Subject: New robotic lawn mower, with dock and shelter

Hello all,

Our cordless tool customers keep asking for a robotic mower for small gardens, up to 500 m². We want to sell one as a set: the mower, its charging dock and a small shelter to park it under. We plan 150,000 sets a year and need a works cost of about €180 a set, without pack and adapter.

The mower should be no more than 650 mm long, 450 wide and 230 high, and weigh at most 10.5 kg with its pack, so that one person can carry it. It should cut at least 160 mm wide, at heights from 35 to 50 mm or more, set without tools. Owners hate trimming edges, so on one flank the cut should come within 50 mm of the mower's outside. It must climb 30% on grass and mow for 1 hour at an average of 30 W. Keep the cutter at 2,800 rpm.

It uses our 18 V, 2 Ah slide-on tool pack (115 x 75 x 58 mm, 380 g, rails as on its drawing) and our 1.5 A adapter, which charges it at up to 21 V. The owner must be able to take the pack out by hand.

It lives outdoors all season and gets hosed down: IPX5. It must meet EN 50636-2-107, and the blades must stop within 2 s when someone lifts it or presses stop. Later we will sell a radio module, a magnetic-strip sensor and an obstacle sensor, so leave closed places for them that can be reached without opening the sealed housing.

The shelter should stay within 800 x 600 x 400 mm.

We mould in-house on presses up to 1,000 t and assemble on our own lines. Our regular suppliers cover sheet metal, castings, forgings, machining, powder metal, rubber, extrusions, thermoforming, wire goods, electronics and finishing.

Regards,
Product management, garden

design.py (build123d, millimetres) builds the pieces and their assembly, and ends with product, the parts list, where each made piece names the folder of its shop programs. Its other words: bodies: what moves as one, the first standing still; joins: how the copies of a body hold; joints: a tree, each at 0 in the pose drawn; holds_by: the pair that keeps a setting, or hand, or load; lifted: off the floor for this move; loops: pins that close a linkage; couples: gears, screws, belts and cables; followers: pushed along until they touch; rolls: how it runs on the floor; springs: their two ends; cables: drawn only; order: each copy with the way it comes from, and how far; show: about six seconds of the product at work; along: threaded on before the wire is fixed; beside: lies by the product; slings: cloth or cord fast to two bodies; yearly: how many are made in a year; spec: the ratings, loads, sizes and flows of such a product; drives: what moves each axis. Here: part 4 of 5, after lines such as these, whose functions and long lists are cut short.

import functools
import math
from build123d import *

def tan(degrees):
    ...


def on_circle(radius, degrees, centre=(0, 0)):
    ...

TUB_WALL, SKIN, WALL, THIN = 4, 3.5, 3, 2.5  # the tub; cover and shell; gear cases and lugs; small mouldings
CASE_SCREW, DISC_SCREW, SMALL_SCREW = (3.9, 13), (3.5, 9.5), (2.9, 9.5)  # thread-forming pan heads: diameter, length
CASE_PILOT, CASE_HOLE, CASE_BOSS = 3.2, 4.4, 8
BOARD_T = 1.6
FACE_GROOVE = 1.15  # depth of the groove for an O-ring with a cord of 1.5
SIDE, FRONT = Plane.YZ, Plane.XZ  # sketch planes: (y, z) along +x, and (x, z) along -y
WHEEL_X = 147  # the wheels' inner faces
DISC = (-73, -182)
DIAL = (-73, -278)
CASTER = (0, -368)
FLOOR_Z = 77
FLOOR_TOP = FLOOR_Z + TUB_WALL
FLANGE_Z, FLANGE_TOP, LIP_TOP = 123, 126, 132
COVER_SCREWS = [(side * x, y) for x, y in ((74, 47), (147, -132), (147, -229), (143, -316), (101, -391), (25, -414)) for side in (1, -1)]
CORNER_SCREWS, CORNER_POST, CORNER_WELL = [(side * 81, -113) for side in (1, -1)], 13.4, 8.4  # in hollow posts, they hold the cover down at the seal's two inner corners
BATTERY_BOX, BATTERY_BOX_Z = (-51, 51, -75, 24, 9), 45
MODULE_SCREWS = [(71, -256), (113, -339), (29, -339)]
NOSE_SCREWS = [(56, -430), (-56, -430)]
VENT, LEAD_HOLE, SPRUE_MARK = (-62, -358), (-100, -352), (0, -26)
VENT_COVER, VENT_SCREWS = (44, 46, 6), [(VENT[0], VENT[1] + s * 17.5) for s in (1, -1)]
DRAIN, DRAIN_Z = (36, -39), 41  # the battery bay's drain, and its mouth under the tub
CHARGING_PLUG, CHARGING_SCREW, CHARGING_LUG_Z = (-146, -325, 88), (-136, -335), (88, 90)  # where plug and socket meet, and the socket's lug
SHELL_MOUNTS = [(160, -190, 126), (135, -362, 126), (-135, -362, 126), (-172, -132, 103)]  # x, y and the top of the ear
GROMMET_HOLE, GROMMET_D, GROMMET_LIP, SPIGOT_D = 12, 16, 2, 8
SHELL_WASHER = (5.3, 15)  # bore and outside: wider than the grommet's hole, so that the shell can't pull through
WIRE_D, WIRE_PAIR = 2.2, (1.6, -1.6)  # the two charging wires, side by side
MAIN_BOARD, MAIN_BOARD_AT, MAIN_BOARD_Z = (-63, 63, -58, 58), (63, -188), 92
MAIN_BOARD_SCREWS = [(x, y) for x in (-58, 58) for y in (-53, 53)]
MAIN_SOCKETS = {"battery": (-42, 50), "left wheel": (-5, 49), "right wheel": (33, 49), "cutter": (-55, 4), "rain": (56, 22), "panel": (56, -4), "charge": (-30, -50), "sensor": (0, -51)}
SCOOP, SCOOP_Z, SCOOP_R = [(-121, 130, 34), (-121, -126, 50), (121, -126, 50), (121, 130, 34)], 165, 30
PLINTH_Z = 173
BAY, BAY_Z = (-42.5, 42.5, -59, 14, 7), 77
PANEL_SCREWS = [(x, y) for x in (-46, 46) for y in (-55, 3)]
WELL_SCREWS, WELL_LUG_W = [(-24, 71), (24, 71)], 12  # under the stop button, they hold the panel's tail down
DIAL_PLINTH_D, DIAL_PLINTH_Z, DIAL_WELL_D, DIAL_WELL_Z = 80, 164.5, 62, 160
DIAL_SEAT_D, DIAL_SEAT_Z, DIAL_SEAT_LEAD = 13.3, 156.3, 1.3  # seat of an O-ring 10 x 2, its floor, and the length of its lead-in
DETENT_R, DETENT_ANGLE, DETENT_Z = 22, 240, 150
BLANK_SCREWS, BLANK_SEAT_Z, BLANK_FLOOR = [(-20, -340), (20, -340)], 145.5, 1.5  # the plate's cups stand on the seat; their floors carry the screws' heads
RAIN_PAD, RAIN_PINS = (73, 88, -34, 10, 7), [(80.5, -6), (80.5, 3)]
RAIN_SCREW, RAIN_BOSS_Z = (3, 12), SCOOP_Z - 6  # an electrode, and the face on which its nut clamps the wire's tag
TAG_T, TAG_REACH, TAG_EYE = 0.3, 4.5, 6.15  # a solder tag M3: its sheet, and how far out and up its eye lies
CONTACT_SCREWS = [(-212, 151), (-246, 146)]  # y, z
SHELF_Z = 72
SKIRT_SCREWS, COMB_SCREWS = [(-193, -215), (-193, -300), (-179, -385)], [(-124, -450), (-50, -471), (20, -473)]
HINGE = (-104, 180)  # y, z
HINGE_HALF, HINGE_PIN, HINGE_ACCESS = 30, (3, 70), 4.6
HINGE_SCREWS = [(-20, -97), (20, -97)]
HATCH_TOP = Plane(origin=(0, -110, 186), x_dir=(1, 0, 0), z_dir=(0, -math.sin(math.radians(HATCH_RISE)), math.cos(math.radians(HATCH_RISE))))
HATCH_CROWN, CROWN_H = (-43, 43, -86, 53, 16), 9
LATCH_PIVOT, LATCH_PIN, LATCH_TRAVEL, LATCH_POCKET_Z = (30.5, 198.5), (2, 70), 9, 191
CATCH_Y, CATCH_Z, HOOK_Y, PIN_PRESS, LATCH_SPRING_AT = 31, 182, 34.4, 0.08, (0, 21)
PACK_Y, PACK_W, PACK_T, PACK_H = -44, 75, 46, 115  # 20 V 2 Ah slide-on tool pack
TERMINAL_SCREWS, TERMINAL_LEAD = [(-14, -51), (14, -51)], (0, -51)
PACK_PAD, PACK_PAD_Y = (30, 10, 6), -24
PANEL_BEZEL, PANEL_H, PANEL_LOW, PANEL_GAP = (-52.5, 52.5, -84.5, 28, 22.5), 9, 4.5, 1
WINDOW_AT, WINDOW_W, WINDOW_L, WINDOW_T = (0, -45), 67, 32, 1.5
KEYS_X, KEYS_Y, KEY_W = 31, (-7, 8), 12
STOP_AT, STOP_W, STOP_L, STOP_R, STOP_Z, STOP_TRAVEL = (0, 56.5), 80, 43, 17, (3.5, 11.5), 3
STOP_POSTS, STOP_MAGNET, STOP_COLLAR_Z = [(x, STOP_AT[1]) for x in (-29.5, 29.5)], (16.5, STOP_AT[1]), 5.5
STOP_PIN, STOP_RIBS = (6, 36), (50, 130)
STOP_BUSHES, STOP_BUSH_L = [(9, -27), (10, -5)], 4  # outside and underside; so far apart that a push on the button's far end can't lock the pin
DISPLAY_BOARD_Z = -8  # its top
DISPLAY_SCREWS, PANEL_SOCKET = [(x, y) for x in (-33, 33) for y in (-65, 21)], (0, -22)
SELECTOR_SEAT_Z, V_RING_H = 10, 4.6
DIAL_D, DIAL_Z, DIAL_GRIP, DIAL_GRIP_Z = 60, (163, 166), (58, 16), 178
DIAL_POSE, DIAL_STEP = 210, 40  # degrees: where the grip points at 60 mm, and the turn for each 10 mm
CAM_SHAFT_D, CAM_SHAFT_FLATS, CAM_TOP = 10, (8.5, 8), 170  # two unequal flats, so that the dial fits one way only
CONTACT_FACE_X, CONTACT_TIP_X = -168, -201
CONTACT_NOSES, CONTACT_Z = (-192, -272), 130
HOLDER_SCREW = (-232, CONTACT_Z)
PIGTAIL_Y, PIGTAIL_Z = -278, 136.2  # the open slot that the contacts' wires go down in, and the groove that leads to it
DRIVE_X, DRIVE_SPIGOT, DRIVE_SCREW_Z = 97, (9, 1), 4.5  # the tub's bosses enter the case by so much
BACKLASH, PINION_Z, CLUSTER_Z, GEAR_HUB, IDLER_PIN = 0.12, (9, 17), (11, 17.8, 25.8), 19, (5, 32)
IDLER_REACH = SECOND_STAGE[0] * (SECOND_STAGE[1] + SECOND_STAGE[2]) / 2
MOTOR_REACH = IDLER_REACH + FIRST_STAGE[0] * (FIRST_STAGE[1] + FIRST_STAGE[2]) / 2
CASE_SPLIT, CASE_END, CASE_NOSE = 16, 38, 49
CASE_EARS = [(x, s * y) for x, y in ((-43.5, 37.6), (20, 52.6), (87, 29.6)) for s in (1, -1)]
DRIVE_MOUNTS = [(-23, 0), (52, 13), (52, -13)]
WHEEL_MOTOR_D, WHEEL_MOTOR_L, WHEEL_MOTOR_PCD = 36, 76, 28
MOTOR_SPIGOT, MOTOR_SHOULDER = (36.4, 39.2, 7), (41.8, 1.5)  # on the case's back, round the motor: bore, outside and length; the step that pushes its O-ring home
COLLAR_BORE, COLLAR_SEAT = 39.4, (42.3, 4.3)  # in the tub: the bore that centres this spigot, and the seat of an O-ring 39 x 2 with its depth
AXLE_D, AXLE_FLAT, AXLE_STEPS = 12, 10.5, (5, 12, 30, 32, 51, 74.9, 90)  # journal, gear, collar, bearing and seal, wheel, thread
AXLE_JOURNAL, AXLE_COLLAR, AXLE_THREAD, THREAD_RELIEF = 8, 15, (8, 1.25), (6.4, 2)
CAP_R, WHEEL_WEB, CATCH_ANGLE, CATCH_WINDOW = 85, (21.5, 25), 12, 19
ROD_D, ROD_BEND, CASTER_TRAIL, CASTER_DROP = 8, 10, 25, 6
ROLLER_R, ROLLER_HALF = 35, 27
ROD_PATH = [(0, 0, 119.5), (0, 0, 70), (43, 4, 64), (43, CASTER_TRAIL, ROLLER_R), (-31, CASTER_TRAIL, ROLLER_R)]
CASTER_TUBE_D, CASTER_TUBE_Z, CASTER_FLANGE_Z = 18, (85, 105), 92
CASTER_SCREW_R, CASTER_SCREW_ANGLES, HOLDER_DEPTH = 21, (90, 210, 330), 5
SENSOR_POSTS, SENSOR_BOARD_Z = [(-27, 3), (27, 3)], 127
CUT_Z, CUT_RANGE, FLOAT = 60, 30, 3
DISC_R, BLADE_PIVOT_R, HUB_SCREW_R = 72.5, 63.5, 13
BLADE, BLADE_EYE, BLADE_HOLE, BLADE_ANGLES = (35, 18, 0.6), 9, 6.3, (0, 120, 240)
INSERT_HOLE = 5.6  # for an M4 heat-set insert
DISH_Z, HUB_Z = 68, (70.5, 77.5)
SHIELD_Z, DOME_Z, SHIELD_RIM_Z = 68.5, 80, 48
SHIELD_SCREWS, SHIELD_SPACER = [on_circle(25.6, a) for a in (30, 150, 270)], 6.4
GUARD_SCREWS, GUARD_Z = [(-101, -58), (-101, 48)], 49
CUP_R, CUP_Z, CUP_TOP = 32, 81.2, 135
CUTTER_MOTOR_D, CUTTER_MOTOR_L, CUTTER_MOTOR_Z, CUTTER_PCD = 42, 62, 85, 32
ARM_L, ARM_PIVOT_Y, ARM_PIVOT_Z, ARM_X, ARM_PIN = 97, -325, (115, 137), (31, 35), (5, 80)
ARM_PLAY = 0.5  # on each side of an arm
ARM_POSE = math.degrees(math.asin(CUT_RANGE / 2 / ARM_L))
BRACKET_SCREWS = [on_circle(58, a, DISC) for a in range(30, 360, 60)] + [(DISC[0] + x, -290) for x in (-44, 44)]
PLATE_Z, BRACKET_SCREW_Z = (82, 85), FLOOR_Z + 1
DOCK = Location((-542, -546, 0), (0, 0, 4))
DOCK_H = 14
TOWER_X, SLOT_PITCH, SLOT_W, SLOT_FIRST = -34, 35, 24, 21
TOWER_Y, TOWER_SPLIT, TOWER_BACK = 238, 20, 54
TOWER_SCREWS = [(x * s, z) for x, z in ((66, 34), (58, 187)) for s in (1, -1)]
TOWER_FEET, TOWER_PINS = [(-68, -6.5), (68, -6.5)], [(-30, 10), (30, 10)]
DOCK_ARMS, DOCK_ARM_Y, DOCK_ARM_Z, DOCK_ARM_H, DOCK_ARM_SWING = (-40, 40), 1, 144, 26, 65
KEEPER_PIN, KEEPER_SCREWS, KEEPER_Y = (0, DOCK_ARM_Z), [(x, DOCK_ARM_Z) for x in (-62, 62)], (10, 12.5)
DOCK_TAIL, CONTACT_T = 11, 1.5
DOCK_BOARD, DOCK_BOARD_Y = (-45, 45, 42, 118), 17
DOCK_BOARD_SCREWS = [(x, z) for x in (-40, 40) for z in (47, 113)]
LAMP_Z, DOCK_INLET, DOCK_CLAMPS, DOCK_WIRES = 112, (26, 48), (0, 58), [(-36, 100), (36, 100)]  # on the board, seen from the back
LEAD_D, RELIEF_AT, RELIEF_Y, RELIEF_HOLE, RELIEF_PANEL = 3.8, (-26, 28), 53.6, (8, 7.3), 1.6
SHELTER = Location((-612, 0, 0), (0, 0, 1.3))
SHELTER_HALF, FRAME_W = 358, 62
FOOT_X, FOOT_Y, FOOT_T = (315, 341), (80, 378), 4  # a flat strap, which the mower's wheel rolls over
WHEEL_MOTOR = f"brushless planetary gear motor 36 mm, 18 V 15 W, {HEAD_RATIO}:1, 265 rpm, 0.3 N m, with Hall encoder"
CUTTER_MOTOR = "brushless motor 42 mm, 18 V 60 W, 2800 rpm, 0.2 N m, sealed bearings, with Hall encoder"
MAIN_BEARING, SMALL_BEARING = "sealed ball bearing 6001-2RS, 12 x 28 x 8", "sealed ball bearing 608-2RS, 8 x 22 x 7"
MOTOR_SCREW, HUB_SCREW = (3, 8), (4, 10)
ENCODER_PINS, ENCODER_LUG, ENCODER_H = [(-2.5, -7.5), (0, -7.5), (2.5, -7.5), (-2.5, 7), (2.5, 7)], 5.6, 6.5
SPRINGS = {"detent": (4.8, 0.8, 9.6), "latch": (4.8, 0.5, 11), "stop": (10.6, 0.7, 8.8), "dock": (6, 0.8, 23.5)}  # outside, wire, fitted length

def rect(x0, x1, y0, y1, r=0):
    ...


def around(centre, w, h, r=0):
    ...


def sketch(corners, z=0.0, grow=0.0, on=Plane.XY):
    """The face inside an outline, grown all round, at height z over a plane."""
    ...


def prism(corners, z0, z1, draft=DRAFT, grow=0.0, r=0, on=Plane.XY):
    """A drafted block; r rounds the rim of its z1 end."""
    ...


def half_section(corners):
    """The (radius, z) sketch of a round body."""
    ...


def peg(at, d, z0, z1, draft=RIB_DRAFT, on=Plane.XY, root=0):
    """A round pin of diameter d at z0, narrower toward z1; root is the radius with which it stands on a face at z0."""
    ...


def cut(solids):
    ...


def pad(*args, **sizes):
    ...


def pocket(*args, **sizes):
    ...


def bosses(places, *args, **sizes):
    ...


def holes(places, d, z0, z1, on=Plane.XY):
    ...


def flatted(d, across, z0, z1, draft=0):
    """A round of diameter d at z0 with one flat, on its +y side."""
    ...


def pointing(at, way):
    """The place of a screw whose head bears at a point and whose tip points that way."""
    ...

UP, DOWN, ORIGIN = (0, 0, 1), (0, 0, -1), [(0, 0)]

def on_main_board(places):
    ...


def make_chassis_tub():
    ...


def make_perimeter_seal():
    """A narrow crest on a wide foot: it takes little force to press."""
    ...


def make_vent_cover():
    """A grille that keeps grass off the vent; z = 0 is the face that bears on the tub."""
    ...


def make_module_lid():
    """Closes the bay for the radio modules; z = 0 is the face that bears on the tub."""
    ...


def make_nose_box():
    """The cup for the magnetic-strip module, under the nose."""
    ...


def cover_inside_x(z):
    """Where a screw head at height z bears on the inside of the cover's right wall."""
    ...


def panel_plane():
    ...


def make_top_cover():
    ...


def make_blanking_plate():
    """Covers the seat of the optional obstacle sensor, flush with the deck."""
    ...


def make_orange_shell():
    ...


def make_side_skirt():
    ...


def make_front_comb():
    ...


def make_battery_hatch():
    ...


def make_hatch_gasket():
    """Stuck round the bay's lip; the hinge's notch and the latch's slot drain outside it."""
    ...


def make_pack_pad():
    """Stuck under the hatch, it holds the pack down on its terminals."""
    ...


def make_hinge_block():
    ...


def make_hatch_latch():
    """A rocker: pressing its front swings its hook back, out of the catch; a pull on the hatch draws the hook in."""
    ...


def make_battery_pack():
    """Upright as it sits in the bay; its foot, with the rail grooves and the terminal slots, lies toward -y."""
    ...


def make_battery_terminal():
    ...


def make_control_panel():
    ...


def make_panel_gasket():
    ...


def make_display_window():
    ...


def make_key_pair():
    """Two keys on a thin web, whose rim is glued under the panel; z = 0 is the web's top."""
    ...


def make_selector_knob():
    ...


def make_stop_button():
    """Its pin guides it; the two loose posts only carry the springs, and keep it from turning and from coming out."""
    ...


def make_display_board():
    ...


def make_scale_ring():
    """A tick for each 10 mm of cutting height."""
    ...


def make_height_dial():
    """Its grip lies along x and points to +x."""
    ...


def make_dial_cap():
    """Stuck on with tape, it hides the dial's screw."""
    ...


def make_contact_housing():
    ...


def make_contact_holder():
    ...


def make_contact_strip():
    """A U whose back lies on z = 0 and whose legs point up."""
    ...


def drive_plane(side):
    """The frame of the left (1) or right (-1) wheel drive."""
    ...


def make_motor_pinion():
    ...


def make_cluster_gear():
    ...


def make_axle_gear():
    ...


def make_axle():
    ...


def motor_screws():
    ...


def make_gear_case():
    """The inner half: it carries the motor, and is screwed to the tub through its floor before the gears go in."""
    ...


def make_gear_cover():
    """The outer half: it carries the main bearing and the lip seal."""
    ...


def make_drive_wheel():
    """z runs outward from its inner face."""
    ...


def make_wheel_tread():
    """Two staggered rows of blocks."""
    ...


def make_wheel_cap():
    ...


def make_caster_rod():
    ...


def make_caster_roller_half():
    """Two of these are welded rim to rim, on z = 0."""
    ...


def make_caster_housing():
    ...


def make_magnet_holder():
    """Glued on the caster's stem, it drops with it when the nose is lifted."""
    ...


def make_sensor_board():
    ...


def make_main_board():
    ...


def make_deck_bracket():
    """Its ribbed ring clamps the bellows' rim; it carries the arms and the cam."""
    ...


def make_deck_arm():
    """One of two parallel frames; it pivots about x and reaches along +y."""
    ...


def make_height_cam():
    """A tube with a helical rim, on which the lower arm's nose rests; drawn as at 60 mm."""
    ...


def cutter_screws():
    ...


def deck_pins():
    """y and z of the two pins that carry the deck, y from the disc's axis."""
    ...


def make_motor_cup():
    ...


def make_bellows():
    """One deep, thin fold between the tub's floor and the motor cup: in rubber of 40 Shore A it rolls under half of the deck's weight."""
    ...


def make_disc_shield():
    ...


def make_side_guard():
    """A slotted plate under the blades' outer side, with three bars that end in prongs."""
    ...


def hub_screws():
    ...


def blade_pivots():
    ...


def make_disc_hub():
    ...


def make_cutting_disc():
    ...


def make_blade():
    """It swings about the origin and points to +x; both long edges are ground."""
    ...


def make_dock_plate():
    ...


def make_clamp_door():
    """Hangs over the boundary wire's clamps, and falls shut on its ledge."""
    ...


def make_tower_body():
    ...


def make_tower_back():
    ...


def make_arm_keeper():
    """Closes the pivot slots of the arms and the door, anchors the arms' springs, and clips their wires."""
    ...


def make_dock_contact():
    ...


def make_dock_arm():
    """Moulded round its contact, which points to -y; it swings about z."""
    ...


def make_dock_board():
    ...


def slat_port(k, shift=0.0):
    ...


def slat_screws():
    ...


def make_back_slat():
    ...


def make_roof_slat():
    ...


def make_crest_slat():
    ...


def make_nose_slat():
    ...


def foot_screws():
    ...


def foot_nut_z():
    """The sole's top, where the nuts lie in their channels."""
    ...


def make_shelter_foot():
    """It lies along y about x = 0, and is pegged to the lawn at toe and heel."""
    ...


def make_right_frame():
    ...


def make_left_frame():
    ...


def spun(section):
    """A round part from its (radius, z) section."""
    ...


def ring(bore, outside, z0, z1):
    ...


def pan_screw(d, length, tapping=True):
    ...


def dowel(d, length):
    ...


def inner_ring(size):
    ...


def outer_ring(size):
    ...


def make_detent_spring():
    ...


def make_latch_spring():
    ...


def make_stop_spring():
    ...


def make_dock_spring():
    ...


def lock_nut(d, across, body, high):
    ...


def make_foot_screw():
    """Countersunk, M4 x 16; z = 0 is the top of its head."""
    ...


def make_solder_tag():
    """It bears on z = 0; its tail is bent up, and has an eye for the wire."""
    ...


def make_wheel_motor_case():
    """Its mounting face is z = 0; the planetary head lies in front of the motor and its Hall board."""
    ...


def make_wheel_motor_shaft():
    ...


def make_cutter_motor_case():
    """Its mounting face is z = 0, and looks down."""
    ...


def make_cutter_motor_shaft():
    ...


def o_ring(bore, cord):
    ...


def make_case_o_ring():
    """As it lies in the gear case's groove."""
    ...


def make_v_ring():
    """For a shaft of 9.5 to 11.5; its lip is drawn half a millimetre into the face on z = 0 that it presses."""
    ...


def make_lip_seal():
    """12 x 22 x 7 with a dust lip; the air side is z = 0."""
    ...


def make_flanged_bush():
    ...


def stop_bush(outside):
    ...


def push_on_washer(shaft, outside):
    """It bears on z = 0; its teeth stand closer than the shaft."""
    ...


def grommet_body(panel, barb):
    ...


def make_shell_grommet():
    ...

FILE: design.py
def make_lead_grommet():
    with BuildPart() as grommet:
        add(grommet_body(TUB_WALL, 0.7))
        holes([(0, y) for y in WIRE_PAIR], WIRE_D, -8, 4)
    return grommet.part


def make_drain_grommet():
    with BuildPart() as grommet:
        add(grommet_body(TUB_WALL, 0.7))
        holes(ORIGIN, SPIGOT_D, -8, 4)
    return grommet.part


def make_charging_socket():
    """Its mouth is at the origin and looks to +y; its lug reaches to the screw."""
    screw = [b - a for a, b in zip(CHARGING_PLUG, CHARGING_SCREW)]
    with BuildPart() as socket:
        bosses(ORIGIN, 9, 0, 18, 0, FRONT)
        pad(rect(0, screw[0] + 4.5, screw[1] - 4.5, screw[1] + 4.5, 2), *[z - CHARGING_PLUG[2] for z in CHARGING_LUG_Z], 0)
        cut(FRONT * flatted(6.5, 5.7, 0, 8))
        holes([screw], CASE_HOLE, -1, 3)
    return socket.part


def make_charging_plug():
    with BuildPart() as plug:
        bosses(ORIGIN, 9, 0, -16, 0, FRONT)
        add(FRONT * flatted(6.4, 5.6, 0, 7.8))
    return plug.part


def make_magnet():
    return spun([(0, 0), (2.85, 0), (3, 0.2), (3, 2.8), (2.85, 3), (0, 3)])


def make_detent_ball():
    with BuildPart() as ball:
        Sphere(2.5)
    return ball.part


def make_blade_screw():
    """M4 with a 6 x 1 shoulder; z = 0 is the underside of its head."""
    with BuildPart() as screw:
        revolve(half_section([(0, -6.5), (1.6, -6.5), (2, -6.1), (2, -1), (3, -1), (3, 0), (5.5, 0), (5.5, 0.8), (3.4, 2.4), (0, 2.4)]), Axis.Z)
        cut([prism(around((0, 0), w, h), 2.4, 0.8, 0) for w, h in ((4.4, 0.9), (0.9, 4.4))])
    return screw.part


def make_encoder_body():
    """An 11 mm encoder; z = 0 is the seat of its bush."""
    with BuildPart() as body:
        extrude(sketch(around((0, 0), 12, 13.2, 0.8)), -ENCODER_H)
        bosses(ORIGIN, 7, 0, 5, 0)
        add([prism(around((s * ENCODER_LUG, 0), 0.6, 2.1), 1 - ENCODER_H, -ENCODER_H - 3, 0) for s in (1, -1)])
        add([prism(around((x, y - math.copysign(0.6, y)), 0.8, 1.6), 1.7 - ENCODER_H, 1.3 - ENCODER_H, 0) for x, y in ENCODER_PINS])
        add([prism(around(at, 0.8, 0.4), 1.7 - ENCODER_H, -ENCODER_H - 3.5, 0) for at in ENCODER_PINS])
        holes(ORIGIN, 5.1, -3, 5)
    return body.part


def make_encoder_shaft():
    with BuildPart() as shaft:
        revolve(half_section([(0, -2.4), (2.5, -2.4), (2.5, 5.55), (3, 5.55), (3, 8), (0, 8)]), Axis.Z)
        add(flatted(6, 4.5, 8, 15))
    return shaft.part


def make_display():
    """The glass on its backlight frame, which stands on the board."""
    with BuildPart() as display:
        extrude(sketch(around((0, 0), 58, 26, 1)), 13.5)
        pocket(around((0, 0), 54, 22), 0, 9, 0)
    return display.part


def make_lamp():
    with BuildPart() as lamp:
        revolve(half_section([(0, 0), (2.9, 0), (2.9, 1), (2.5, 1), (2.5, 8.6, 2.4), (0, 8.6)]), Axis.Z)
        add([prism(around((x, 0), 0.5, 0.5), 0, -16, 0) for x in (-1.27, 1.27)])
    return lamp.part


def make_strain_relief():
    """Drawn closed; its head bears on z = 0."""
    hole, flats = RELIEF_HOLE
    with BuildPart() as bushing:
        revolve(half_section([(0, 0), (hole / 2 - 0.1, 0), (hole / 2 - 0.1, -RELIEF_PANEL - 0.1), (hole / 2 + 0.5, -RELIEF_PANEL - 0.1), (hole / 2 - 0.9, -7.2), (0, -7.2)]), Axis.Z)
        add(prism(around((0, 0), 20, flats - 0.2), 1, -8, 0), mode=Mode.INTERSECT)
        add(peg((0, 0), 11, 0, 4.8, 0) & prism(around((0, 0), 20, 9.7), 0, 5, 0))
        holes(ORIGIN, LEAD_D, -8, 5)
        pocket(around((0, 0), 20, 0.3), 0, -8, 0)
    return bushing.part


def make_lead_plug():
    return spun([(0, 0), (3.5, 0), (5, 14), (8, 15), (8, 22), (7, 23), (7, 34), (8, 35), (8, 50), (6.6, 50), (6.6, 42), (5.5, 42), (5.5, 54), (0, 54)])


def drive(z=0.0, x=0.0, y=0.0):
    """One place in each of the two wheel drives, left first."""
    return [drive_plane(side).location * Pos(x, y, z) for side in (1, -1)]


def from_below(places, z):
    return [pointing((at[0], at[1], z), UP) for at in places]


def from_above(places, z):
    return [Pos(at[0], at[1], z) for at in places]


def spot(place, x=0.0, y=0.0, z=0.0):
    return list((place * Pos(x, y, z)).position)


def way(place, x=0.0, y=0.0, z=0.0):
    return [b - a for a, b in zip(spot(place), spot(place, x, y, z))]


def along_x(y, z, length, middle=0.0):
    """The place of a pin that lies along x."""
    return Pos(middle - length / 2, y, z) * Rot(Y=90)


PANEL = panel_plane().location
TOWER = DOCK * Pos(TOWER_X, TOWER_Y)
TOWER_INSIDE = TOWER * Plane(origin=(0, 0, 0), x_dir=(-1, 0, 0), z_dir=(0, 1, 0)).location  # (-x, z) along +y
ROLLER_HALVES = [Pos(CASTER[0], CASTER[1] + CASTER_TRAIL, ROLLER_R) * turn for turn in (Rot(Y=90), Rot(Y=-90))]
ARM_PIVOTS = [TOWER * Pos(x, DOCK_ARM_Y, DOCK_ARM_Z) for x in DOCK_ARMS]
WHEEL_Z = WHEEL_X - DRIVE_X
STOP_FOOT = STOP_Z[0] - STOP_TRAVEL - 2

DETENT = on_circle(DETENT_R, DETENT_ANGLE, DIAL)
DETENT_BALL_Z = DIAL_Z[0] + 0.9 - 2.5
HOLDER_Z = ROD_PATH[0][2] - HOLDER_DEPTH
PLUG = DOCK * Pos(-62, -194, DOCK_H + 8) * Rot(Z=180) * Rot(Y=90)

if __name__ == "__main__":
    case_screw, disc_screw, small_screw = pan_screw(*CASE_SCREW), pan_screw(*DISC_SCREW), pan_screw(*SMALL_SCREW)
    motor_screw = pan_screw(*MOTOR_SCREW, tapping=False)
    gear_case, gear_cover, pinion, cluster, axle_gear, axle = make_gear_case(), make_gear_cover(), make_motor_pinion(), make_cluster_gear(), make_axle_gear(), make_axle()
    motor_case, motor_shaft, wheel, tread, wheel_cap = make_wheel_motor_case(), make_wheel_motor_shaft(), make_drive_wheel(), make_wheel_tread(), make_wheel_cap()
    roller_half, deck_arm, blade, keys, strip = make_caster_roller_half(), make_deck_arm(), make_blade(), make_key_pair(), make_contact_strip()
    dock_arm, dock_contact, roof_slat, grommet, magnet = make_dock_arm(), make_dock_contact(), make_roof_slat(), make_shell_grommet(), make_magnet()
    shelter_foot = make_shelter_foot()
    assembly = Compound(children=[
        Location() * make_chassis_tub(),  # Chassis tub-1
        Pos(Z=FLANGE_TOP) * make_perimeter_seal(),  # Perimeter seal-1
        Pos(Z=FLOOR_Z) * make_module_lid(),  # Module lid-1
        *[place * small_screw for place in from_below(MODULE_SCREWS, FLOOR_Z - 2)],  # Module lid screw
        Location() * make_nose_box(),  # Nose box-1
        *[place * case_screw for place in from_below(NOSE_SCREWS, FLOOR_Z + 0.5)],  # Nose box screw
        Pos(*VENT, FLOOR_TOP) * spun(rect(0, 9, 0, 0.3)),  # Vent membrane-1
        Pos(Z=FLOOR_Z) * make_vent_cover(),  # Vent cover-1
        *[place * small_screw for place in from_below(VENT_SCREWS, FLOOR_Z - 2)],  # Vent cover screw
        Pos(*DRAIN, BATTERY_BOX_Z + TUB_WALL) * make_drain_grommet(),  # Drain grommet-1
        Pos(*LEAD_HOLE, FLOOR_TOP) * make_lead_grommet(),  # Lead grommet-1
        Pos(*MAIN_BOARD_AT, MAIN_BOARD_Z) * make_main_board(),  # Main board-1
        *[place * small_screw for place in from_above(on_main_board(MAIN_BOARD_SCREWS), MAIN_BOARD_Z + BOARD_T)],  # Main board screw
        # wheel drives
        *[place * gear_case for place in drive()],  # Gear case
        *[place * make_case_o_ring() for place in drive(CASE_SPLIT - FACE_GROOVE / 2)],  # Case O-ring
        *[place * gear_cover for place in drive()],  # Gear cover
        *[side * Pos(*at, CASE_SPLIT + WALL) * case_screw for side in drive() for at in CASE_EARS],  # Gear cover screw
        *[side * Pos(*at, DRIVE_SCREW_Z) * case_screw for side in drive() for at in DRIVE_MOUNTS],  # Drive screw
        *[place * o_ring(39, 2) for place in drive(-(MOTOR_SHOULDER[1] + COLLAR_SEAT[1]) / 2, MOTOR_REACH)],  # Motor O-ring
        *[place * motor_case for place in drive(0, MOTOR_REACH)],  # Wheel motor case
        *[place * motor_shaft for place in drive(0, MOTOR_REACH)],  # Wheel motor shaft
        *[side * Pos(*at, WALL) * motor_screw for side in drive() for at in motor_screws()],  # Wheel motor screw, thread lock
        *[place * pinion for place in drive(0, MOTOR_REACH)],  # Motor pinion
        *[place * dowel(*IDLER_PIN) for place in drive(1.5, IDLER_REACH)],  # Idler pin
        *[place * cluster for place in drive(0, IDLER_REACH)],  # Cluster gear
        *[place * axle_gear for place in drive()],  # Axle gear
        *[place * axle for place in drive()],  # Axle
        *[place * inner_ring(608) for place in drive(AXLE_STEPS[0])],  # Tail bearing inner ring
        *[place * outer_ring(608) for place in drive(AXLE_STEPS[0])],  # Tail bearing outer ring
        *[place * inner_ring(6001) for place in drive(AXLE_STEPS[3])],  # Main bearing inner ring
        *[place * outer_ring(6001) for place in drive(AXLE_STEPS[3])],  # Main bearing outer ring
        *[place * Rot(X=180) * make_lip_seal() for place in drive(CASE_NOSE)],  # Axle seal
        *[place * wheel for place in drive(WHEEL_Z)],  # Drive wheel
        *[place * tread for place in drive(WHEEL_Z)],  # Wheel tread
        *[place * ring(8.4, 21, 0, 4) for place in drive(WHEEL_Z + WHEEL_WEB[1])],  # Wheel washer
        *[place * lock_nut(8, 13, 6.8, 9.2) for place in drive(WHEEL_Z + WHEEL_WEB[1] + 4)],  # Wheel nut
        *[place * wheel_cap for place in drive(WHEEL_Z)],  # Wheel cap
        # caster
        Pos(*CASTER, CASTER_FLANGE_Z - FACE_GROOVE / 2) * o_ring(18, 1.5),  # Caster O-ring-1
        Pos(*CASTER) * make_caster_housing(),  # Caster housing-1
        *[Pos(*on_circle(CASTER_SCREW_R, a, CASTER), CASTER_FLANGE_Z + WALL) * case_screw for a in CASTER_SCREW_ANGLES],  # Caster screw
        *[Pos(*CASTER, z) * Rot(X=turn) * make_flanged_bush() for z, turn in zip(CASTER_TUBE_Z, (180, 0))],  # Caster bush
        Pos(*CASTER) * make_caster_rod(),  # Caster rod-1
        Pos(*CASTER, CASTER_TUBE_Z[0] - 2) * Rot(X=180) * ring(8.4, 16, 0, 1.6),  # Stem collar-1
        Pos(*CASTER, CASTER_TUBE_Z[1] + 2 + CASTER_DROP) * push_on_washer(ROD_D, 15.4),  # Stem retainer-1
        Pos(*CASTER, HOLDER_Z) * make_magnet_holder(),  # Magnet holder-1
        Pos(*CASTER, HOLDER_Z + 6.5) * magnet,  # Lift magnet-1
        *[place * roller_half for place in ROLLER_HALVES],  # Caster roller half
        *[place * Pos(Z=ROLLER_HALF - 7) * inner_ring(608) for place in ROLLER_HALVES],  # Roller bearing inner ring
        *[place * Pos(Z=ROLLER_HALF - 7) * outer_ring(608) for place in ROLLER_HALVES],  # Roller bearing outer ring
        ROLLER_HALVES[0] * Pos(Z=ROLLER_HALF) * ring(8.4, 16, 0, 1.6),  # Roller collar-1
        ROLLER_HALVES[1] * Pos(Z=ROLLER_HALF) * push_on_washer(ROD_D, 15.4),  # Roller retainer-1
        Pos(*CASTER, SENSOR_BOARD_Z) * make_sensor_board(),  # Sensor board-1
        *[Pos(*CASTER) * place * small_screw for place in from_above(SENSOR_POSTS, SENSOR_BOARD_Z + BOARD_T)],  # Sensor board screw
        # cutting deck
        Location() * make_deck_bracket(),  # Deck bracket-1
        *[place * case_screw for place in from_below(BRACKET_SCREWS, BRACKET_SCREW_Z)],  # Deck bracket screw
        *[Pos(DISC[0], ARM_PIVOT_Y, z) * Rot(X=ARM_POSE) * deck_arm for z in ARM_PIVOT_Z],  # Deck arm
        *[along_x(ARM_PIVOT_Y, z, ARM_PIN[1], DISC[0]) * dowel(*ARM_PIN) for z in ARM_PIVOT_Z],  # Bracket pin
        *[along_x(DISC[1] + y, z, ARM_PIN[1], DISC[0]) * dowel(*ARM_PIN) for y, z in deck_pins()],  # Deck pin
        *[Pos(DISC[0] + side * (ARM_X[1] + ARM_PLAY), DISC[1] + y, z) * Rot(Y=90 * side) * push_on_washer(ARM_PIN[0], 11) for y, z in deck_pins() for side in (1, -1)],  # Deck pin retainer
        Pos(*DIAL) * make_height_cam(),  # Height cam-1
        Pos(*DISC) * make_motor_cup(),  # Motor cup-1
        Pos(*DISC) * make_bellows(),  # Bellows-1
        Pos(*DISC, CUTTER_MOTOR_Z - FACE_GROOVE / 2) * o_ring(37, 1.5),  # Cutter O-ring-1
        Pos(*DISC, CUTTER_MOTOR_Z) * make_cutter_motor_case(),  # Cutter motor case-1
        Pos(*DISC, CUTTER_MOTOR_Z) * make_cutter_motor_shaft(),  # Cutter motor shaft-1
        *[Pos(*DISC) * place * motor_screw for place in from_below(cutter_screws(), CUP_Z)],  # Cutter motor screw, thread lock
        Pos(*DISC) * make_disc_shield(),  # Disc shield-1
        *[Pos(*DISC) * place * case_screw for place in from_below(SHIELD_SCREWS, DOME_Z - WALL)],  # Shield screw
        Pos(*DISC) * make_side_guard(),  # Side guard-1
        *[Pos(*DISC) * place * case_screw for place in from_below(GUARD_SCREWS, GUARD_Z)],  # Side guard screw
        Pos(*DISC) * make_disc_hub(),  # Disc hub-1
        pointing((*DISC, DISH_Z - 1.5), UP) * pan_screw(*HUB_SCREW, tapping=False),  # Hub screw, thread lock-1
        Pos(*DISC) * make_cutting_disc(),  # Cutting disc-1
        *[Pos(*DISC) * place * disc_screw for place in from_below(hub_screws(), DISH_Z)],  # Disc screw
        *[Pos(*DISC) * place * ring(4, INSERT_HOLE + 0.1, -6, 0) for place in from_below(blade_pivots(), CUT_Z + 0.9)],  # Blade insert
        *[Pos(*DISC) * Rot(Z=a) * Pos(BLADE_PIVOT_R, 0, CUT_Z) * blade for a in BLADE_ANGLES],  # Blade
        *[Pos(*DISC) * place * make_blade_screw() for place in from_below(blade_pivots(), CUT_Z - 0.1)],  # Blade screw, thread lock
        # top cover
        Location() * make_top_cover(),  # Top cover-1
        *[place * case_screw for place in from_below(COVER_SCREWS, FLANGE_Z)],  # Cover screw
        *[place * case_screw for place in from_below(CORNER_SCREWS, LIP_TOP - WALL)],  # Corner screw
        Location() * make_blanking_plate(),  # Blanking plate-1
        *[place * small_screw for place in from_above(BLANK_SCREWS, BLANK_SEAT_Z + BLANK_FLOOR)],  # Blanking plate screw
        *[place * pan_screw(*RAIN_SCREW, tapping=False) for place in from_above(RAIN_PINS, SCOOP_Z)],  # Rain electrode
        *[Pos(*at, RAIN_BOSS_Z) * Rot(Y=180) * make_solder_tag() for at in RAIN_PINS],  # Rain tag
        *[place * lock_nut(3, 5.5, 2.4, 4) for place in from_below(RAIN_PINS, RAIN_BOSS_Z - TAG_T)],  # Rain nut
        Pos(*DIAL, DIAL_PLINTH_Z) * make_scale_ring(),  # Scale ring-1
        Pos(*DIAL, DIAL_SEAT_Z + 1.1) * o_ring(10, 2),  # Dial O-ring-1
        Pos(*DIAL) * Rot(Z=DIAL_POSE) * make_height_dial(),  # Height dial-1
        Pos(*DIAL, CAM_TOP + 2.5) * small_screw,  # Dial screw-1
        Pos(*DIAL, DIAL_GRIP_Z - 1.6) * Rot(Z=DIAL_POSE) * make_dial_cap(),  # Dial cap-1
        Pos(*DETENT, DETENT_Z) * make_detent_spring(),  # Detent spring-1
        Pos(*DETENT, DETENT_BALL_Z) * make_detent_ball(),  # Detent ball-1
        # battery bay
        Pos(*TERMINAL_LEAD, BAY_Z - FACE_GROOVE / 2) * o_ring(7, 1.5),  # Terminal O-ring-1
        Pos(0, PACK_Y, BAY_Z) * make_battery_terminal(),  # Battery terminal-1
        *[place * small_screw for place in from_below(TERMINAL_SCREWS, BAY_Z - SKIN)],  # Terminal screw
        Pos(0, PACK_Y, BAY_Z) * make_battery_pack(),  # Battery pack-1
        Location() * make_hinge_block(),  # Hinge block-1
        *[place * small_screw for place in from_below(HINGE_SCREWS, PLINTH_Z - SKIN)],  # Hinge block screw
        along_x(*HINGE, HINGE_PIN[1]) * dowel(*HINGE_PIN),  # Hatch pin-1
        Location() * make_battery_hatch(),  # Battery hatch-1
        Pos(Z=PLINTH_Z) * make_hatch_gasket(),  # Hatch gasket-1
        HATCH_TOP.location * Pos(0, PACK_PAD_Y - HATCH_TOP.origin.Y, CROWN_H - THIN - PACK_PAD[2]) * make_pack_pad(),  # Pack pad-1
        Location() * make_hatch_latch(),  # Hatch latch-1
        along_x(*LATCH_PIVOT, LATCH_PIN[1]) * dowel(*LATCH_PIN),  # Latch pin-1
        Pos(*LATCH_SPRING_AT, LATCH_POCKET_Z) * make_latch_spring(),  # Latch spring-1
        # control panel
        PANEL * make_control_panel(),  # Control panel-1
        PANEL * make_panel_gasket(),  # Panel gasket-1
        *[PANEL * place * small_screw for place in from_below(PANEL_SCREWS, -SKIN) + from_below(WELL_SCREWS, -2 * SKIN)],  # Panel screw
        PANEL * Pos(*WINDOW_AT, PANEL_H - 1.3) * make_display_window(),  # Display window-1
        *[PANEL * Pos(x, 0, PANEL_H - THIN) * keys for x in (-KEYS_X, KEYS_X)],  # Key pair
        PANEL * Pos(Z=DISPLAY_BOARD_Z - BOARD_T) * make_display_board(),  # Display board-1
        *[PANEL * place * small_screw for place in from_below(DISPLAY_SCREWS, DISPLAY_BOARD_Z - BOARD_T)],  # Display board screw
        PANEL * Pos(*WINDOW_AT, DISPLAY_BOARD_Z) * make_display(),  # Display-1
        PANEL * Pos(Z=DISPLAY_BOARD_Z + ENCODER_H) * make_encoder_body(),  # Encoder body-1
        PANEL * Pos(Z=DISPLAY_BOARD_Z + ENCODER_H) * make_encoder_shaft(),  # Encoder shaft-1
        PANEL * Pos(Z=SELECTOR_SEAT_Z) * make_v_ring(),  # Selector seal-1
        PANEL * make_selector_knob(),  # Selector knob-1
        PANEL * make_stop_button(),  # Stop button-1
        PANEL * Pos(*STOP_AT, STOP_Z[1] - 2.2 - STOP_PIN[1]) * dowel(*STOP_PIN),  # Stop pin-1
        PANEL * Pos(*STOP_AT, STOP_BUSHES[0][1]) * stop_bush(STOP_BUSHES[0][0]),  # Lower stop bush-1
        PANEL * Pos(*STOP_AT, STOP_BUSHES[1][1]) * stop_bush(STOP_BUSHES[1][0]),  # Upper stop bush-1
        PANEL * Pos(*STOP_MAGNET, STOP_FOOT) * magnet,  # Stop magnet-1
        *[PANEL * place * make_stop_spring() for place in from_above(STOP_POSTS, STOP_Z[0] - STOP_TRAVEL)],  # Stop spring
        *[PANEL * place * ring(3.2, 9, 0, 0.8) for place in from_above(STOP_POSTS, STOP_FOOT - 0.8)],  # Stop washer
        *[PANEL * place * small_screw for place in from_below(STOP_POSTS, STOP_FOOT - 0.8)],  # Stop screw
        # charging contacts
        Location() * make_contact_housing(),  # Contact housing-1
        *[pointing((cover_inside_x(z), y, z), (-1, 0, 0)) * case_screw for y, z in CONTACT_SCREWS],  # Contact housing screw
        Location() * make_contact_holder(),  # Contact holder-1
        pointing((CONTACT_FACE_X - 3, *HOLDER_SCREW), (1, 0, 0)) * case_screw,  # Contact holder screw-1
        *[Pos(CONTACT_TIP_X, y - 4.5, CONTACT_Z) * SIDE.location * strip for y in CONTACT_NOSES],  # Contact strip
        Pos(*CHARGING_PLUG) * make_charging_socket(),  # Charging socket-1
        Pos(*CHARGING_PLUG) * make_charging_plug(),  # Charging plug-1
        pointing((*CHARGING_SCREW, CHARGING_LUG_Z[0]), UP) * case_screw,  # Charging socket screw-1
        # shell
        Location() * make_orange_shell(),  # Orange shell-1
        Location() * make_side_skirt(),  # Side skirt-1
        Location() * make_front_comb(),  # Front comb-1
        *[place * case_screw for place in from_below(SKIRT_SCREWS + COMB_SCREWS, SHELF_Z)],  # Guard screw
        *[Pos(*at) * grommet for at in SHELL_MOUNTS],  # Shell grommet
        *[Pos(*at) * Pos(Z=-WALL - GROMMET_LIP - 1) * ring(*SHELL_WASHER, 0, 1) for at in SHELL_MOUNTS],  # Shell washer
        *[pointing((x, y, z - WALL - GROMMET_LIP - 1), UP) * case_screw for x, y, z in SHELL_MOUNTS],  # Shell screw
        # dock
        DOCK * make_dock_plate(),  # Dock plate-1
        TOWER * make_tower_body(),  # Tower body-1
        TOWER * make_tower_back(),  # Tower back-1
        *[TOWER * place * case_screw for place in from_below(TOWER_FEET, DOCK_H - THIN)],  # Tower foot screw
        *[TOWER_INSIDE * place * case_screw for place in from_above(TOWER_SCREWS, TOWER_SPLIT + 2 + THIN)],  # Tower back screw
        TOWER_INSIDE * Pos(-RELIEF_AT[0], RELIEF_AT[1], RELIEF_Y) * make_strain_relief(),  # Strain relief-1
        TOWER * make_clamp_door(),  # Clamp door-1
        TOWER * make_arm_keeper(),  # Arm keeper-1
        *[TOWER_INSIDE * place * small_screw for place in from_above(KEEPER_SCREWS, KEEPER_Y[1])],  # Keeper screw
        *[pivot * dock_arm for pivot in ARM_PIVOTS],  # Dock arm
        *[pivot * SIDE.offset(-CONTACT_T / 2).location * dock_contact for pivot in ARM_PIVOTS],  # Dock contact
        *[pivot * Pos(Y=DOCK_TAIL + SPRINGS["dock"][2]) * Rot(X=90) * make_dock_spring() for pivot in ARM_PIVOTS],  # Dock spring
        TOWER_INSIDE * Pos(Z=DOCK_BOARD_Y) * make_dock_board(),  # Dock board-1
        *[TOWER_INSIDE * place * small_screw for place in from_above(DOCK_BOARD_SCREWS, DOCK_BOARD_Y + BOARD_T)],  # Dock board screw
        TOWER * Pos(0, THIN + 1, LAMP_Z) * FRONT.location * make_lamp(),  # Dock lamp-1
        PLUG * make_lead_plug(),  # Lead plug-1
        # shelter
        SHELTER * make_right_frame(),  # Right frame-1
        SHELTER * make_left_frame(),  # Left frame-1
        SHELTER * make_back_slat(),  # Back slat-1
        *[SHELTER * Pos(0, *slat_port(k)) * Pos(0, *slat_port(1)).inverse() * roof_slat for k in range(1, 5)],  # Roof slat
        SHELTER * make_crest_slat(),  # Crest slat-1
        SHELTER * make_nose_slat(),  # Nose slat-1
        *[SHELTER * pointing((side * SHELTER_HALF, *at), (-side, 0, 0)) * case_screw for side in (1, -1) for at in slat_screws()],  # Slat screw
        *[SHELTER * Pos(side * sum(FOOT_X) / 2) * shelter_foot for side in (1, -1)],  # Shelter foot
        *[SHELTER * pointing((side * x, y, 0), UP) * make_foot_screw() for side in (1, -1) for x, y in foot_screws()],  # Foot screw
        *[SHELTER * Pos(side * x, y, foot_nut_z()) * lock_nut(4, 7, 3.2, 5) for side in (1, -1) for x, y in foot_screws()],  # Foot nut
    ])


def copies(name, count):
    return [f"{name}-{k + 1}" for k in range(count)]


def made(name, material, finish, **more):
    return {name: {"folder": name.lower().replace(" ", "_"), "material": material, "finish": finish, **more}}


def bought(names, what, **more):
    return {name: {"bought": what, **more} for name in names.split("; ")}


def sealing_screws(names, d, length, pitch, grams):
    """For the holes that pass through the sealed wall."""
    return bought(names, f"pan-head sealing screw for plastics {d} x {length}, O-ring recessed under the head", material="stainless steel", finish="stainless steel", grams=grams,
                  threads=[{"male": True, "d": d, "pitch": -pitch, "from": [0, 0, 0], "to": [0, 0, -length]}])


def tapped(d, pitch, places, z0, z1):
    return [{"male": False, "d": d, "pitch": pitch, "from": [x, y, z0], "to": [x, y, z1]} for x, y in places]


def put(names, way=None, travel=40, **more):
    step = {"put": [names] if isinstance(names, str) else names, **more}
    return {**step, "from": list(way), "travel": travel} if way else step


def group(name, *steps):
    return {"group": name, "steps": list(steps)}


def hinge(name, on, moves, at, axis, **more):
    return {"name": name, "type": "hinge", "on": on, "moves": moves, "at": list(at), "axis": list(axis), **more}


def slide(name, moves, at, axis, travel, **more):
    return {"name": name, "type": "slide", "on": "chassis", "moves": moves, "at": list(at), "axis": list(axis), "range": list(travel), **more}


def cable(d, finish, *corners):
    """Straight runs, and a bend of three diameters' radius at each corner. A corner is [x, y, z] on the chassis, or (body, [x, y, z])."""
    bodies, at = zip(*[(p[0], Vector(*p[1])) if isinstance(p[0], str) else ("chassis", Vector(*p)) for p in corners])
    runs = [(b - a).normalized() for a, b in zip(at, at[1:])]
    stations = [(bodies[0], at[0], runs[0])]
    for body, corner, into, out in zip(bodies[1:], at[1:], runs, runs[1:]):
        reach = 3 * d * tan(into.get_angle(out) / 2)
        stations += [(body, corner - into * reach, into), (body, corner + out * reach, out)]
    return {"d": d, "finish": finish, "through": [[body, list(p), list(run)] for body, p, run in (*stations, (bodies[-1], at[-1], runs[-1]))]}


def dock_lead():
    """From the dock board through the strain relief, over the lawn and round its coil to the plug."""
    x, z = RELIEF_AT
    lead = cable(LEAD_D, "black rubber", spot(TOWER_INSIDE, *DOCK_INLET, DOCK_BOARD_Y + 6), spot(TOWER, x, DOCK_BOARD_Y + 6, z), spot(TOWER, x, RELIEF_Y + 7, z))
    at = [Vector(*p) for p in (lead["through"][-1][1], *[spot(DOCK, *p) for p in (*LEAD_PATH, *lead_coil(), (-23, -177, 24))], spot(PLUG, z=-8))]
    lead["through"] += [["chassis", list(p), list((b - a).normalized())] for a, p, b in zip(at, at[1:], at[2:])]
    lead["through"] += [["chassis", spot(PLUG, z=along), way(PLUG, z=1)] for along in (-8, 1)]
    return lead


def to_socket(name, height, *corners, dx=0.0, dy=0.0):
    """A cable's corners, and then down from this height into its socket on the main board."""
    (x, y), = on_main_board([MAIN_SOCKETS[name]])
    return [*corners, (x + dx, y + dy, height), (x + dx, y + dy, MAIN_BOARD_Z + 8)]


def battery_wire(x, pin):
    """From the terminal block, in a slack loop under the bay, and up its front wall."""
    y = TERMINAL_LEAD[1]
    return to_socket("battery", 150, (x, y, BAY_Z + 0.5), (x, y, 67), (x, 5, 67), (x, 5, 52.5), (x, -66.5, 52.5), (x, -66.5, 150), dx=pin)


def rain_wire(electrode, d):
    """From an electrode's tag, in a slack loop beside the bay; d: how far it lies beside the pair's middle."""
    x, y = electrode[0] - TAG_REACH, electrode[1]
    return to_socket("rain", 149, (x, y, RAIN_BOSS_Z - TAG_EYE), (x, y, 90 - 2 * d), (66 + d, -50, 90 - 2 * d), (66 + d, -58, 149), (72 + d, -128, 149), dy=d)


def pigtail(nose, d):
    """From a contact strip, along the housing's groove and down its slot, to the plug; d: how far it lies beside the pair's middle."""
    (x, y, z), face, slot = CHARGING_PLUG, CONTACT_FACE_X, PIGTAIL_Y + d
    if nose == CONTACT_NOSES[0]:
        behind = [(-184, nose - 4, CONTACT_Z + 2.5), (face + 1.3, nose - 4, PIGTAIL_Z), (face + 1.3, slot, PIGTAIL_Z)]
    else:
        behind = [(-184, slot, CONTACT_Z - 2.5), (face + 5, slot, CONTACT_Z - 2.5)]
    return [*behind, (face + 5, slot, 102), (x + 0.75 * d, y + 32, z), (x + 0.75 * d, y + 15.5, z)]


def charging_wire(d):
    """From the socket on the flank, behind the guard rib, through the floor's grommet and along the clips."""
    (x, y), flank, z = LEAD_HOLE, CHARGING_PLUG[0] + 0.75 * d, CHARGING_PLUG[2]
    outside = [(flank, CHARGING_PLUG[1] - 17.5, z), (flank, y + d, z), (-126, y + d, 68), (x, y + d, 68), (x, y + d, 99)]
    return to_socket("charge", 122 - d, *outside, (-40, -346 + d, 99), (-6 - d, -330 + d, 91), (-6 - d, -268, 91), (-6 - d, -252 + d, 122 - d), dx=-0.75 * d)


def drive_steps(n, side):
    out, back = (side, 0, 0), (-side, 0, 0)
    own = lambda name, count: copies(name, 2 * count)[count * (n - 1):count * n]
    bearing = lambda name: [f"{name} bearing inner ring-{n}", f"{name} bearing outer ring-{n}"]
    return [group(f"gear cover {n}", put(f"Gear cover-{n}"), put(f"Axle seal-{n}", out)),
            group(f"drive {n}", put(f"Gear case-{n}"), put([f"Wheel motor case-{n}", f"Wheel motor shaft-{n}"], back), put(own("Wheel motor screw, thread lock", 4), out), put(f"Motor pinion-{n}", out),
                  put(f"Idler pin-{n}", out), put(f"Motor O-ring-{n}", back, 90)),
            group(f"axle {n}", put(f"Axle-{n}"), put(f"Axle gear-{n}", back), put(bearing("Tail"), back), put(bearing("Main"), out, 70)),
            put(f"@drive {n}", out, 150), put(copies("Drive screw", 6)[3 * n - 3:3 * n], out), put(f"Cluster gear-{n}", out), put(f"@axle {n}", out),
            put(f"Case O-ring-{n}", out), put(f"@gear cover {n}", out, 90), put(own("Gear cover screw", len(CASE_EARS)), out)]


def wheel_steps(n, side):
    return [group(f"wheel {n}", put(f"Drive wheel-{n}"), put(f"Wheel tread-{n}", (side, 0, 0), 60)),
            *[put(name, (side, 0, 0), 60) for name in (f"@wheel {n}", f"Wheel washer-{n}", f"Wheel nut-{n}", f"Wheel cap-{n}")]]


def lead_coil(turns=9):
    """The dock's supply lead, as it lies coiled on the plate."""
    points = []
    for k in range(8 * turns + 5):
        angle, lap = 80 - 45 * k, k / 8
        swell = 15 * math.sin(2.4 * lap) + 5 * math.sin(0.9 * k)
        x, y = (96 + swell) * math.cos(math.radians(angle)), (122 + swell) * math.sin(math.radians(angle))
        points.append((0.87 * x + 0.5 * y - 15, 0.87 * y - 0.5 * x - 15, DOCK_H + 3 + 1.9 * lap))
    return points


ORANGE, BLACK, CHARCOAL, RED, SILVER = "#f2601f plastic", "#17181a plastic", "#2b2d31 plastic", "#e0203f plastic", "#c9cbd0 plastic"
SLATE, CREAM, BLUE_GREY = "#3a3c44 plastic", "#e4dedc plastic", "#8f97a6 plastic"
X, AHEAD, RIGHT = (1, 0, 0), (0, -1, 0), (-1, 0, 0)

PANEL_UP, PANEL_DOWN, TOWER_REAR = way(PANEL, z=1), way(PANEL, z=-1), way(TOWER, y=1)
SIDES = ((1, "left", 1), (2, "right", -1))
ARM_FLOAT = math.degrees(math.asin((CUT_RANGE / 2 + FLOAT) / ARM_L)) - ARM_POSE
DOCK_ARM_COPIES = [[f"Dock arm-{n}", f"Dock contact-{n}"] for n in (1, 2)]
DOCK_COPIES = ["Dock plate-1", "Tower body-1", "Tower back-1", *copies("Tower foot screw", 2), *copies("Tower back screw", 4), "Strain relief-1", "Clamp door-1", "Arm keeper-1", *copies("Keeper screw", 2),
               *sum(DOCK_ARM_COPIES, []), "Dock board-1", *copies("Dock board screw", 4), "Dock lamp-1", "Lead plug-1"]
SLATS = ["Back slat-1", *copies("Roof slat", 4), "Crest slat-1", "Nose slat-1"]
LEAD_PATH = [(-72, 322, 20), (-100, 331, 7), (-133, 320, 3), (-185, 295, 3), (-247, 244, 3), (-279, 219, 3), (-300, 184, 3), (-302, 83, 3), (-310, -4, 3), (-317, -86, 3), (-326, -155, 3), (-349, -204, 3), (-388, -227, 3),
             (-429, -217, 3), (-457, -179, 3), (-450, -122, 3), (-415, -78, 3), (-356, -50, 8), (-298, -31, 15), (-240, 1, 17), (-180, 46, 17), (-120, 88, 17), (-51, 114, 17)]

product = {
    "name": "Robotic lawn mower with charging dock and shelter",
    "yearly": 150000,
    "pieces": {
        **made("Chassis tub", "PP-GF30", BLACK), **made("Perimeter seal", "silicone", "grey rubber"), **made("Module lid", "PP-GF30", BLACK), **made("Nose box", "PP-GF30", BLACK),
        **made("Vent cover", "PP-GF30", BLACK),
        **made("Top cover", "ASA", CHARCOAL), **made("Blanking plate", "ASA", CHARCOAL), **made("Orange shell", "ASA", ORANGE),
        **made("Side skirt", "ASA", BLACK), **made("Front comb", "ASA", BLACK),
        **made("Gear case", "PA6-GF30", BLACK), **made("Gear cover", "PA6-GF30", BLACK), **made("Motor pinion", "sintered steel", "steel"), **made("Cluster gear", "acetal (POM)", "white plastic"),
        **made("Axle gear", "sintered steel", "steel"),
        **made("Axle", "stainless steel 303", "stainless steel", threads=[{"male": True, "d": AXLE_THREAD[0], "pitch": AXLE_THREAD[1], "from": [0, 0, AXLE_STEPS[5] + THREAD_RELIEF[1]], "to": [0, 0, AXLE_STEPS[6]]}]),
        **made("Drive wheel", "PP-GF30", BLACK), **made("Wheel tread", "TPE", "black rubber"), **made("Wheel cap", "PP", BLACK),
        **made("Caster housing", "PA6-GF30", BLACK), **made("Caster rod", "stainless steel 304", "stainless steel"), **made("Magnet holder", "PA6-GF30", BLACK),
        **made("Caster roller half", "ASA", BLACK),
        **made("Deck bracket", "PA6-GF30", BLACK), **made("Deck arm", "PA6-GF30", BLACK), **made("Height cam", "acetal (POM)", "white plastic"), **made("Motor cup", "PA6-GF30", BLACK),
        **made("Bellows", "rubber EPDM", "black rubber"), **made("Disc shield", "PP-GF30", BLACK), **made("Side guard", "PP-GF30", BLACK),
        **made("Disc hub", "aluminium A380", "aluminium"), **made("Cutting disc", "PA6-GF30", BLACK), **made("Blade", "stainless steel 420", "stainless steel"),
        **made("Scale ring", "ASA", SILVER), **made("Height dial", "ASA", BLACK), **made("Dial cap", "ASA", ORANGE),
        **made("Battery hatch", "ASA", CHARCOAL), **made("Hinge block", "ASA", CHARCOAL), **made("Hatch latch", "ASA", ORANGE),
        **made("Hatch gasket", "foam", "black foam"), **made("Pack pad", "foam", "black foam"),
        **made("Control panel", "ASA", CHARCOAL), **made("Panel gasket", "foam", "black foam"), **made("Display window", "PC", "clear"), **made("Key pair", "rubber EPDM", "dark grey rubber"),
        **made("Selector knob", "ASA", SILVER), **made("Stop button", "ASA", RED),
        **made("Contact housing", "ASA", CHARCOAL), **made("Contact holder", "ASA", RED), **made("Contact strip", "phosphor bronze", "nickel"),
        **made("Main board", "FR4", "green plastic"), **made("Display board", "FR4", "green plastic"), **made("Sensor board", "FR4", "green plastic"), **made("Dock board", "FR4", "green plastic"),
        **made("Detent spring", "stainless steel 304", "stainless steel"), **made("Latch spring", "stainless steel 304", "stainless steel"),
        **made("Stop spring", "stainless steel 304", "stainless steel"), **made("Dock spring", "stainless steel 304", "stainless steel"),
        **made("Dock plate", "PP", SLATE), **made("Tower body", "ASA", BLACK), **made("Tower back", "ASA", BLACK), **made("Arm keeper", "ASA", BLACK), **made("Dock arm", "PA6-GF30", BLACK),
        **made("Dock contact", "brass C260", "nickel"), **made("Clamp door", "ASA", BLACK),
        **made("Right frame", "PP-GF30", BLUE_GREY), **made("Left frame", "PP-GF30", BLUE_GREY), **made("Shelter foot", "mild steel S235", "dark grey paint"),
        **made("Back slat", "PVC", CREAM), **made("Roof slat", "PVC", CREAM), **made("Crest slat", "PVC", CREAM), **made("Nose slat", "PVC", CREAM),
        **bought("Nose box screw; Gear cover screw; Caster screw; Side guard screw; Cover screw; Contact holder screw; Guard screw; Shell screw; Tower foot screw; Tower back screw; Shield screw; Slat screw; Charging socket screw",
                 "TAPPING 3.9x13", finish="stainless steel"),
        **bought("Disc screw", "TAPPING 3.5x9.5", finish="stainless steel"),
        **bought("Module lid screw; Vent cover screw; Blanking plate screw; Main board screw; Sensor board screw; Dial screw; Panel screw; Display board screw; Stop screw; Keeper screw; Dock board screw", "TAPPING 2.9x9.5", finish="stainless steel"),
        **sealing_screws("Drive screw; Deck bracket screw; Corner screw; Contact housing screw", *CASE_SCREW, pitch=1.4, grams=1.5),
        **sealing_screws("Terminal screw; Hinge block screw", *SMALL_SCREW, pitch=1.1, grams=0.6),
        **bought("Rain electrode", "pan-head sealing screw M3 x 12, O-ring recessed under the head", material="stainless steel", finish="stainless steel", grams=1,
                 threads=[{"male": True, "d": RAIN_SCREW[0], "pitch": 0.5, "from": [0, 0, 0], "to": [0, 0, -RAIN_SCREW[1]]}]),
        **bought("Rain tag", "solder tag M3, tail bent up 90 deg", material="brass, tinned", finish="tinned", grams=0.1), **bought("Rain nut", "ISO10511 M3", finish="stainless steel"),
        **bought("Wheel motor screw, thread lock; Cutter motor screw, thread lock", "ISO7045 M3x8"), **bought("Hub screw, thread lock", "ISO7045 M4x10", finish="stainless steel"),
        **bought("Blade screw, thread lock", "mower blade shoulder screw M4 x 5.5, shoulder 6 x 1", material="stainless steel", finish="stainless steel", grams=2,
                 threads=[{"male": True, "d": 4, "pitch": 0.7, "from": [0, 0, -1], "to": [0, 0, -6.5]}]),
        **bought("Blade insert", "heat-set insert M4 x 6, knurled 6.3, for a 5.6 hole", material="brass", finish="brass", grams=0.8, threads=tapped(4, 0.7, ORIGIN, 0, -6)),  # drawn at its knurl's root
        **bought("Wheel nut", "ISO7040 M8"), **bought("Foot screw", "ISO10642 M4x16", finish="stainless steel"), **bought("Foot nut", "ISO10511 M4", finish="stainless steel"),
        **bought("Wheel washer", "heavy washer DIN 7349 M8, 21 x 4", material="steel", finish="zinc steel", grams=9),
        **bought("Shell washer", "large or penny washer ISO7093 M5, 15 x 1, zinc steel", material="steel", finish="zinc steel", grams=1.2),
        **bought("Stop washer", "sealing washer M3, 9 x 0.8, stainless with an EPDM face", material="stainless steel", finish="stainless steel", grams=0.3),
        **bought("Stem collar; Roller collar", "ISO7089 M8", material="stainless steel 304", finish="stainless steel"),
        **bought("Stem retainer; Roller retainer", "push-on retaining washer 8 mm, toothed", material="stainless spring steel", finish="stainless steel", grams=0.5, flexible=True),
        **bought("Deck pin retainer", "push-on retaining washer 5 mm, toothed", material="stainless spring steel", finish="stainless steel", grams=0.2, flexible=True),
        **bought("Idler pin", "ISO2338 5x32"), **bought("Deck pin", "ISO2338 5x80"),
        **bought("Bracket pin", "knurled hinge pin 5 x 80", material="stainless steel", finish="stainless steel", grams=12.3),
        **bought("Hatch pin", "knurled hinge pin 3 x 70", material="stainless steel", finish="stainless steel", grams=3.9),
        **bought("Latch pin", "knurled hinge pin 2 x 70", material="stainless steel", finish="stainless steel", grams=1.7),
        **bought("Stop pin", "ground pin 6 x 36, knurled at one end", material="stainless steel", finish="stainless steel", grams=8),
        **bought("Tail bearing inner ring; Roller bearing inner ring", SMALL_BEARING, material="bearing steel", finish="steel", grams=3.5),
        **bought("Tail bearing outer ring; Roller bearing outer ring", SMALL_BEARING, material="bearing steel", finish="steel", grams=8.5),
        **bought("Main bearing inner ring", MAIN_BEARING, material="bearing steel", finish="steel", grams=7),
        **bought("Main bearing outer ring", MAIN_BEARING, material="bearing steel", finish="steel", grams=15),
        **bought("Caster bush", "flanged sintered bush 8 x 12 x 8, flange 16 x 2", material="sintered bronze SINT-A50, oil-soaked", finish="bronze", grams=4.5),
        **bought("Lower stop bush", "sintered bush 6 x 9 x 4", material="sintered bronze SINT-A50, oil-soaked", finish="bronze", grams=0.9),
        **bought("Upper stop bush", "sintered bush 6 x 10 x 4", material="sintered bronze SINT-A50, oil-soaked", finish="bronze", grams=1.3),
        **bought("Axle seal", "rotary shaft seal 12 x 22 x 7, type AS, nbr", material="rubber NBR", finish="black rubber", grams=4.1),
        **bought("Motor O-ring", "ORING 39x2"), **bought("Cutter O-ring", "ORING 37x1.5"), **bought("Dial O-ring", "ORING 10x2"), **bought("Terminal O-ring", "ORING 7x1.5"),
        **bought("Caster O-ring", "ORING 18x1.5"),
        **bought("Case O-ring", "O-ring 132 x 1.5, nbr 70, laid in a shaped groove", material="rubber NBR", finish="black rubber", grams=0.9),
        **bought("Selector seal", "V-ring VA-10, nbr", material="rubber NBR", finish="black rubber", grams=0.4),
        **bought("Shell grommet", "rubber grommet for a 12 mm hole, 12 x 8, 3 mm panel", material="rubber EPDM", finish="black rubber", grams=1),
        **bought("Lead grommet", "sealing grommet for a 12 mm hole and two 2.2 mm wires, 4 mm panel", material="rubber EPDM", finish="black rubber", grams=1.4),
        **bought("Drain grommet", "rubber grommet for a 12 mm hole, 12 x 8, 4 mm panel", material="rubber EPDM", finish="black rubber", grams=1.1),
        **bought("Charging socket; Charging plug", "sealed two-pin connector, keyed and latched, IP67, 30 V 5 A, socket with a lug", material="PA6", finish=BLACK, grams=2),
        **bought("Vent membrane", "weldable vent membrane 18 mm on a PP backing", material="PP", finish="white plastic", grams=0.1),
        **bought("Lift magnet; Stop magnet", "MAGNET 6x3"), **bought("Detent ball", "BALL 5", finish="stainless steel"),
        **bought("Dock lamp", "red and green LED 5 mm, two leads, cut to 16", material="epoxy", finish="green plastic", grams=0.3),
        **bought("Wheel motor case", WHEEL_MOTOR, material="steel", finish="zinc steel", grams=345,
                 threads=tapped(3, 0.5, [on_circle(WHEEL_MOTOR_PCD / 2, a) for a in (45, 135, 225, 315)], 0, -7)),
        **bought("Wheel motor shaft", WHEEL_MOTOR, material="steel", finish="steel", grams=5),
        **bought("Cutter motor case", CUTTER_MOTOR, material="steel", finish="blackened steel", grams=470, threads=tapped(3, 0.5, cutter_screws(), 0, 7)),
